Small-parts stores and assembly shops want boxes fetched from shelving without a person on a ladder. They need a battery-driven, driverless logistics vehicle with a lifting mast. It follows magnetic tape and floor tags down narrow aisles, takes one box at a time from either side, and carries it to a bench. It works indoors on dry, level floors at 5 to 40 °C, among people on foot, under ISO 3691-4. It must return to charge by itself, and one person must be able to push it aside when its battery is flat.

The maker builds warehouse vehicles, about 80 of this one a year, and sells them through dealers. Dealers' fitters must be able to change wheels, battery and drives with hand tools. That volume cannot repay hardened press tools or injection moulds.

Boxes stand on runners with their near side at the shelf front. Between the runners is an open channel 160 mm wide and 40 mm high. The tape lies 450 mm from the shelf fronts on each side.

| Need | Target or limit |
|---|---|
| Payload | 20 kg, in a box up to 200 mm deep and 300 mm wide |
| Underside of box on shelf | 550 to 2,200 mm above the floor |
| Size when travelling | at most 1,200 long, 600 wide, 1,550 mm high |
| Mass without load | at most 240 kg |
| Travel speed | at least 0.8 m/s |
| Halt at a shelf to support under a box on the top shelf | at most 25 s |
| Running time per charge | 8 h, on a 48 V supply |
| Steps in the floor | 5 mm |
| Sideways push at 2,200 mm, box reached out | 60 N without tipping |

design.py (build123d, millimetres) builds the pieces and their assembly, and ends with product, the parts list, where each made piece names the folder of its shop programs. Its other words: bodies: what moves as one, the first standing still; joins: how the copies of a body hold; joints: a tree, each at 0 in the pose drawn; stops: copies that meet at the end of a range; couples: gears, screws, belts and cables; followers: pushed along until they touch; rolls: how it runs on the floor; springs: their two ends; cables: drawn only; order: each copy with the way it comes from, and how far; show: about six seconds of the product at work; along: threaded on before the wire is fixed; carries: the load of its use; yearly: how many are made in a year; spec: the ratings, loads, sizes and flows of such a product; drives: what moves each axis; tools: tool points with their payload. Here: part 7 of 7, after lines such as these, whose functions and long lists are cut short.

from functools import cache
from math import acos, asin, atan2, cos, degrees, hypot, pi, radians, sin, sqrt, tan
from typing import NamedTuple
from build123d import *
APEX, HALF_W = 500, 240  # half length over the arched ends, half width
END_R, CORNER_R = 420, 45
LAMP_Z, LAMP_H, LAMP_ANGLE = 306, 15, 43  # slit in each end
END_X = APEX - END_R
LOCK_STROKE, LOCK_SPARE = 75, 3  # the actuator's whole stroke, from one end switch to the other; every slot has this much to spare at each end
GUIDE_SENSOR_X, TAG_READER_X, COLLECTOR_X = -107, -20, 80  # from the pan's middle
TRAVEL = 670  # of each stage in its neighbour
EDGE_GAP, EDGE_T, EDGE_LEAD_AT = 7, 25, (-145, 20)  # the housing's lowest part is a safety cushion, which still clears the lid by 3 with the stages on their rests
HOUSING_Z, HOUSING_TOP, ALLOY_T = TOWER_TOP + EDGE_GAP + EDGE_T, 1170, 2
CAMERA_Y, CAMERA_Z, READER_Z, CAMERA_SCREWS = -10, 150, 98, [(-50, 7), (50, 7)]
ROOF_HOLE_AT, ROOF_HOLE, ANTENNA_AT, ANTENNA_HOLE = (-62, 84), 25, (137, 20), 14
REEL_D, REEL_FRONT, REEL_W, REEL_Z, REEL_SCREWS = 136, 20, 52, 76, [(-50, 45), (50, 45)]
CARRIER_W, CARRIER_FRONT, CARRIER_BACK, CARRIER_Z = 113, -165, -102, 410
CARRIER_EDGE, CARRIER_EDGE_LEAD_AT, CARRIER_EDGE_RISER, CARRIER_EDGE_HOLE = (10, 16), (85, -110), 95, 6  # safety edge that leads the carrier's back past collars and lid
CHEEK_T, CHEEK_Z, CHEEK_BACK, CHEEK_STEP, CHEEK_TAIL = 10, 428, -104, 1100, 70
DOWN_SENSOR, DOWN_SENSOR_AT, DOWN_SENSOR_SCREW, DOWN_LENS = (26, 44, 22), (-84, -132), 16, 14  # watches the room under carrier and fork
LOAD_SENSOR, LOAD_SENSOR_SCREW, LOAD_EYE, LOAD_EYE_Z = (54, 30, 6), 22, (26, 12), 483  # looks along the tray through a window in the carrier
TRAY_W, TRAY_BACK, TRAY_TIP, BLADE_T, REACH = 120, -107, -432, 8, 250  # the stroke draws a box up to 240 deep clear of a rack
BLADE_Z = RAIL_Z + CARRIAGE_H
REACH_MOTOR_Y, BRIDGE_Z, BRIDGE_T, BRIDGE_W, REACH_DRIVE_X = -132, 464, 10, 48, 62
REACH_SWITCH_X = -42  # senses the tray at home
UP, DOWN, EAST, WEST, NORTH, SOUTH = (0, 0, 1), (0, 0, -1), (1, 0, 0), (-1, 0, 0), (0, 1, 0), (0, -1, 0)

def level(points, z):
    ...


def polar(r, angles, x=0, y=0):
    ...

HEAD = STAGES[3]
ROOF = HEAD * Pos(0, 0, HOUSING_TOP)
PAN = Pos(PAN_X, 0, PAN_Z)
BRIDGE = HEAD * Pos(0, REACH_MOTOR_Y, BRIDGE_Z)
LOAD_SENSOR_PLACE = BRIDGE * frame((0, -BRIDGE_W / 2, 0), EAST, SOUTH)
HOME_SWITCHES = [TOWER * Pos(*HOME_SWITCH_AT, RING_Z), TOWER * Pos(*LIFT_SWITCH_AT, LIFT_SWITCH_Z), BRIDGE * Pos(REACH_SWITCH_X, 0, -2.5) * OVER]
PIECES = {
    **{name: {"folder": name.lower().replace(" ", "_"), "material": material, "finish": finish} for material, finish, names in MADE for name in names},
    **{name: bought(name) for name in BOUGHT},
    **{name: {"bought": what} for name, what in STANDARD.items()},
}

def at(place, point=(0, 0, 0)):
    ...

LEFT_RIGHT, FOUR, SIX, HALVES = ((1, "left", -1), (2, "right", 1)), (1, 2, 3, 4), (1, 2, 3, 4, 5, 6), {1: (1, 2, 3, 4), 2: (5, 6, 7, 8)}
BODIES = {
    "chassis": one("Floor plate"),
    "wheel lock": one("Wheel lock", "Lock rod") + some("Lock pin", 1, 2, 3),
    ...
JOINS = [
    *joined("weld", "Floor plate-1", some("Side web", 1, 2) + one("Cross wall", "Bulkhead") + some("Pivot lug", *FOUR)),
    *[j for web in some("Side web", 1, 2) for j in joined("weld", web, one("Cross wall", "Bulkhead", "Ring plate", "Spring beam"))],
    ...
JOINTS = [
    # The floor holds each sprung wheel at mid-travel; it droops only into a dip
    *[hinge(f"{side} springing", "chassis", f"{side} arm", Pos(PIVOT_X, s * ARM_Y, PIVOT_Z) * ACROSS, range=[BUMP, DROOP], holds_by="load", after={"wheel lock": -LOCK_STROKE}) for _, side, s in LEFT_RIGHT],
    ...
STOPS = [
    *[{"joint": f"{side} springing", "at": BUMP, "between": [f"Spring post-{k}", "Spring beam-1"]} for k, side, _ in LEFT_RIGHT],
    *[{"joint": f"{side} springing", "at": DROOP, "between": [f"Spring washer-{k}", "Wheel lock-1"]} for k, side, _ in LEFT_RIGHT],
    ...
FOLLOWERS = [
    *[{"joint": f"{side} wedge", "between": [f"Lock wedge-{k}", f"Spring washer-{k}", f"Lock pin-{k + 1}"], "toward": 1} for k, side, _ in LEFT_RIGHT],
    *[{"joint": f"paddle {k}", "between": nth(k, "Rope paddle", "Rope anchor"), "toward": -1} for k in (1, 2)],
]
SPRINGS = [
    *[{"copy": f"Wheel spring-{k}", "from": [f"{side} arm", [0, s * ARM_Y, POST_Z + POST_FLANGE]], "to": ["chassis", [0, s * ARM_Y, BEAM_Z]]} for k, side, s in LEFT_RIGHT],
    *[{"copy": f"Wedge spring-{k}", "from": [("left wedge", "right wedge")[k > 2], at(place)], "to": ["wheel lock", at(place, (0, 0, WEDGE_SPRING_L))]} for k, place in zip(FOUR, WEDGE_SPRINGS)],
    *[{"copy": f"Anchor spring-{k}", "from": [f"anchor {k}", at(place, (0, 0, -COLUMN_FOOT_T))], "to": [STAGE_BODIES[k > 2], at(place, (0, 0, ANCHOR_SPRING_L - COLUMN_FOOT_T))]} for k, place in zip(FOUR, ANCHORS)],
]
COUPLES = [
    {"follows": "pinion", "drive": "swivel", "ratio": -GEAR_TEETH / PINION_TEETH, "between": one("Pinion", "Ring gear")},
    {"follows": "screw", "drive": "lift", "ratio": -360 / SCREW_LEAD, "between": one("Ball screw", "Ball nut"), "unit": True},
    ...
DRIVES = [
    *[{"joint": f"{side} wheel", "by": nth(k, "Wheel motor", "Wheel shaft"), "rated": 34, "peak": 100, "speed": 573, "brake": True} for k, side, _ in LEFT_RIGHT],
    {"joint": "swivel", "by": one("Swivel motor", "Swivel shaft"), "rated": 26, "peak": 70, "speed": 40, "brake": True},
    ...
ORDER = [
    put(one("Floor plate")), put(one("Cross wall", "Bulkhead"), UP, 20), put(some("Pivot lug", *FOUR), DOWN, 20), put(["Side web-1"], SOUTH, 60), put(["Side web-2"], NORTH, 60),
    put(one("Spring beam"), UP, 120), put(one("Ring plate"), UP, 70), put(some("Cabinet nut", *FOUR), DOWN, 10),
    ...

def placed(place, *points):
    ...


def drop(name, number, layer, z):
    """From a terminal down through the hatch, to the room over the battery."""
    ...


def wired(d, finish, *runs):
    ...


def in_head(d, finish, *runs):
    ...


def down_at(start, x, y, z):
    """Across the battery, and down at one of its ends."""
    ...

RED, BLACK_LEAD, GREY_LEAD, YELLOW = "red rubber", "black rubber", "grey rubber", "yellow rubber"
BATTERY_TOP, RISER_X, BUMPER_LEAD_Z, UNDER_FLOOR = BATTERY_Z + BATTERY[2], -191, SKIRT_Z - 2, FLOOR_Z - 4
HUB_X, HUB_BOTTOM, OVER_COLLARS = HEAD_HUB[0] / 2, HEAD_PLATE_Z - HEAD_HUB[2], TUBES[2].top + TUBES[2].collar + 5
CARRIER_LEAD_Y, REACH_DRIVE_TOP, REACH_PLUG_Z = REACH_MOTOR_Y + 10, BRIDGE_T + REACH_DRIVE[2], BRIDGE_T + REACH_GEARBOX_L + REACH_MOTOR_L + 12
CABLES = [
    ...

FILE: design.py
    wired(4, GREY_LEAD, down_at(drop("IO module", 1, 97, 336), RISER_X, 17, 82), placed(PAN, (GUIDE_SENSOR_X + 40, 17, 22), (GUIDE_SENSOR_X, 0, 22), (GUIDE_SENSOR_X, 0, 6))),
    wired(4, GREY_LEAD, down_at(drop("IO module", 8, 94, 326), RISER_X, -15, 82), placed(PAN, (TAG_READER_X + 40, -15, 22), (TAG_READER_X, 0, 22), (TAG_READER_X, 0, 6))),
    wired(3, GREY_LEAD, drop("IO module", 4, 113, 340), [(-450, 0, LAMP_Z + 8), (10 - APEX, 0, LAMP_Z + 8)]),
    wired(3, GREY_LEAD, drop("IO module", 14, 86, 340), [(-150, -170, LAMP_Z + 8), (425, -170, LAMP_Z + 8), (455, -100, LAMP_Z + 8), (*polar(END_R - 10, [-15], END_X)[0], LAMP_Z + 8)]),
    # head and carrier; the first is the mast lead beyond the reel's slip rings
    in_head(6, BLACK_LEAD, placed(ROOF, (-20, 78, REEL_Z), (-62, 78, REEL_Z), (-62, 78, -36), (-HUB_X, 78, -36))),
    in_head(4, BLACK_LEAD, placed(ROOF, (0, CAMERA_Y, CAMERA_Z), (0, 8, CAMERA_Z), (-57, 87, CAMERA_Z), (-57, 87, -46), (-HUB_X, 76, -46))),
    in_head(4, BLACK_LEAD, placed(ROOF, (0, CAMERA_Y, READER_Z), (0, 8, READER_Z), (-78, 8, READER_Z), (-67, 87, READER_Z), (-67, 87, -56), (-HUB_X, 68, -56))),
    in_head(3, BLACK_LEAD, placed(ROOF, (*ANTENNA_AT, 0), (*ANTENNA_AT, -75), (80, 20, -75), (62, 64, -50), (HUB_X, 64, -50))),
    in_head(3, YELLOW, placed(HEAD, (0, 78, HUB_BOTTOM), (0, 78, HUB_BOTTOM - 20), (-130, 78, HUB_BOTTOM - 20), (*EDGE_LEAD_AT, HUB_BOTTOM - 20), (*EDGE_LEAD_AT, HOUSING_Z))),
    in_head(3, YELLOW, placed(HEAD, (24, 66, HUB_BOTTOM), *level([(24, 66), (CARRIER_EDGE_RISER, 66), (CARRIER_EDGE_RISER, CARRIER_LEAD_Y)], OVER_COLLARS - 7)),
            placed(BRIDGE, (CARRIER_EDGE_RISER, 0, 200), (CARRIER_EDGE_RISER, 0, -18)), placed(HEAD, (*CARRIER_EDGE_LEAD_AT, BRIDGE_Z - 18), (*CARRIER_EDGE_LEAD_AT, CARRIER_Z))),
    in_head(4, YELLOW, placed(HEAD, (-28, 66, HUB_BOTTOM), (-28, 66, OVER_COLLARS + 6), (-72, 66, OVER_COLLARS + 6), (-72, CARRIER_LEAD_Y, OVER_COLLARS + 6), (-72, CARRIER_LEAD_Y, 700)),
            placed(HEAD, (*DOWN_SENSOR_AT, 520), (*DOWN_SENSOR_AT, CHEEK_Z + DOWN_SENSOR[2]))),
    in_head(3, GREY_LEAD, placed(HEAD, (-14, 66, HUB_BOTTOM), (-14, 66, OVER_COLLARS), (-64, 66, OVER_COLLARS), (-64, CARRIER_LEAD_Y, OVER_COLLARS), (-64, CARRIER_LEAD_Y, 570)),
            placed(LOAD_SENSOR_PLACE, (-23, 70, LOAD_SENSOR[2] / 2), (-23, LOAD_SENSOR[1], LOAD_SENSOR[2] / 2))),
    in_head(6, BLACK_LEAD, placed(ROOF, (HUB_X, 76, -30), (68, 76, -30)), placed(HEAD, (68, 76, OVER_COLLARS), (68, CARRIER_LEAD_Y, OVER_COLLARS)), placed(BRIDGE, (68, 10, REACH_DRIVE_TOP))),
    in_head(6, BLACK_LEAD, placed(BRIDGE, (48, 0, REACH_DRIVE_TOP), (48, 0, REACH_PLUG_Z + 25), (0, 0, REACH_PLUG_Z + 25), (0, 0, REACH_PLUG_Z))),
    in_head(4, GREY_LEAD, placed(HOME_SWITCHES[2], (0, 0, -36)), placed(BRIDGE, (REACH_SWITCH_X, 0, REACH_PLUG_Z + 45), (78, -8, REACH_PLUG_Z + 45), (78, -8, REACH_DRIVE_TOP))),
]

PAYLOAD_AT = at(HEAD, (0, REACH - 565, BLADE_Z + BLADE_T))  # middle of a box 200 deep, drawn in from a shelf front 465 away

product = {
    "name": "Lifting-mast logistics AGV",
    "yearly": 80,
    "pieces": PIECES,
    "bodies": BODIES,
    "joins": JOINS,
    "joints": JOINTS,
    "stops": STOPS,
    "couples": COUPLES,
    "followers": FOLLOWERS,
    "drives": DRIVES,
    "tools": [{"on": "Tray-1", "at": PAYLOAD_AT, "payload_kg": 20}],
    "carries": [{"on": ["Tray-1"], "newtons": 200}],
    "rolls": {"along": list(WEST), "wheels": [[f"{side} wheel", f"Wheel tyre-{k}"] for k, side, _ in LEFT_RIGHT] + [[f"castor wheel {k}", f"Castor wheel-{k}"] for k in FOUR]},
    "springs": SPRINGS,
    "cables": CABLES,
    "order": ORDER,
    "show": [
        {"move": {"reach": REACH}, "seconds": 0.9},
        {"move": {"reach": 0}, "seconds": 0.9},
        {"move": {"lift": -TRAVEL}, "seconds": 2},
        {"move": {"swivel": -90}, "seconds": 1.2},
        {"move": {"wheel lock": -LOCK_STROKE}, "seconds": 0.3},
        {"move": {"roll": 600}, "seconds": 1.5},
    ],
    "spec": {"grams": 215000, "volts": 48, "run_hours": 8},
}
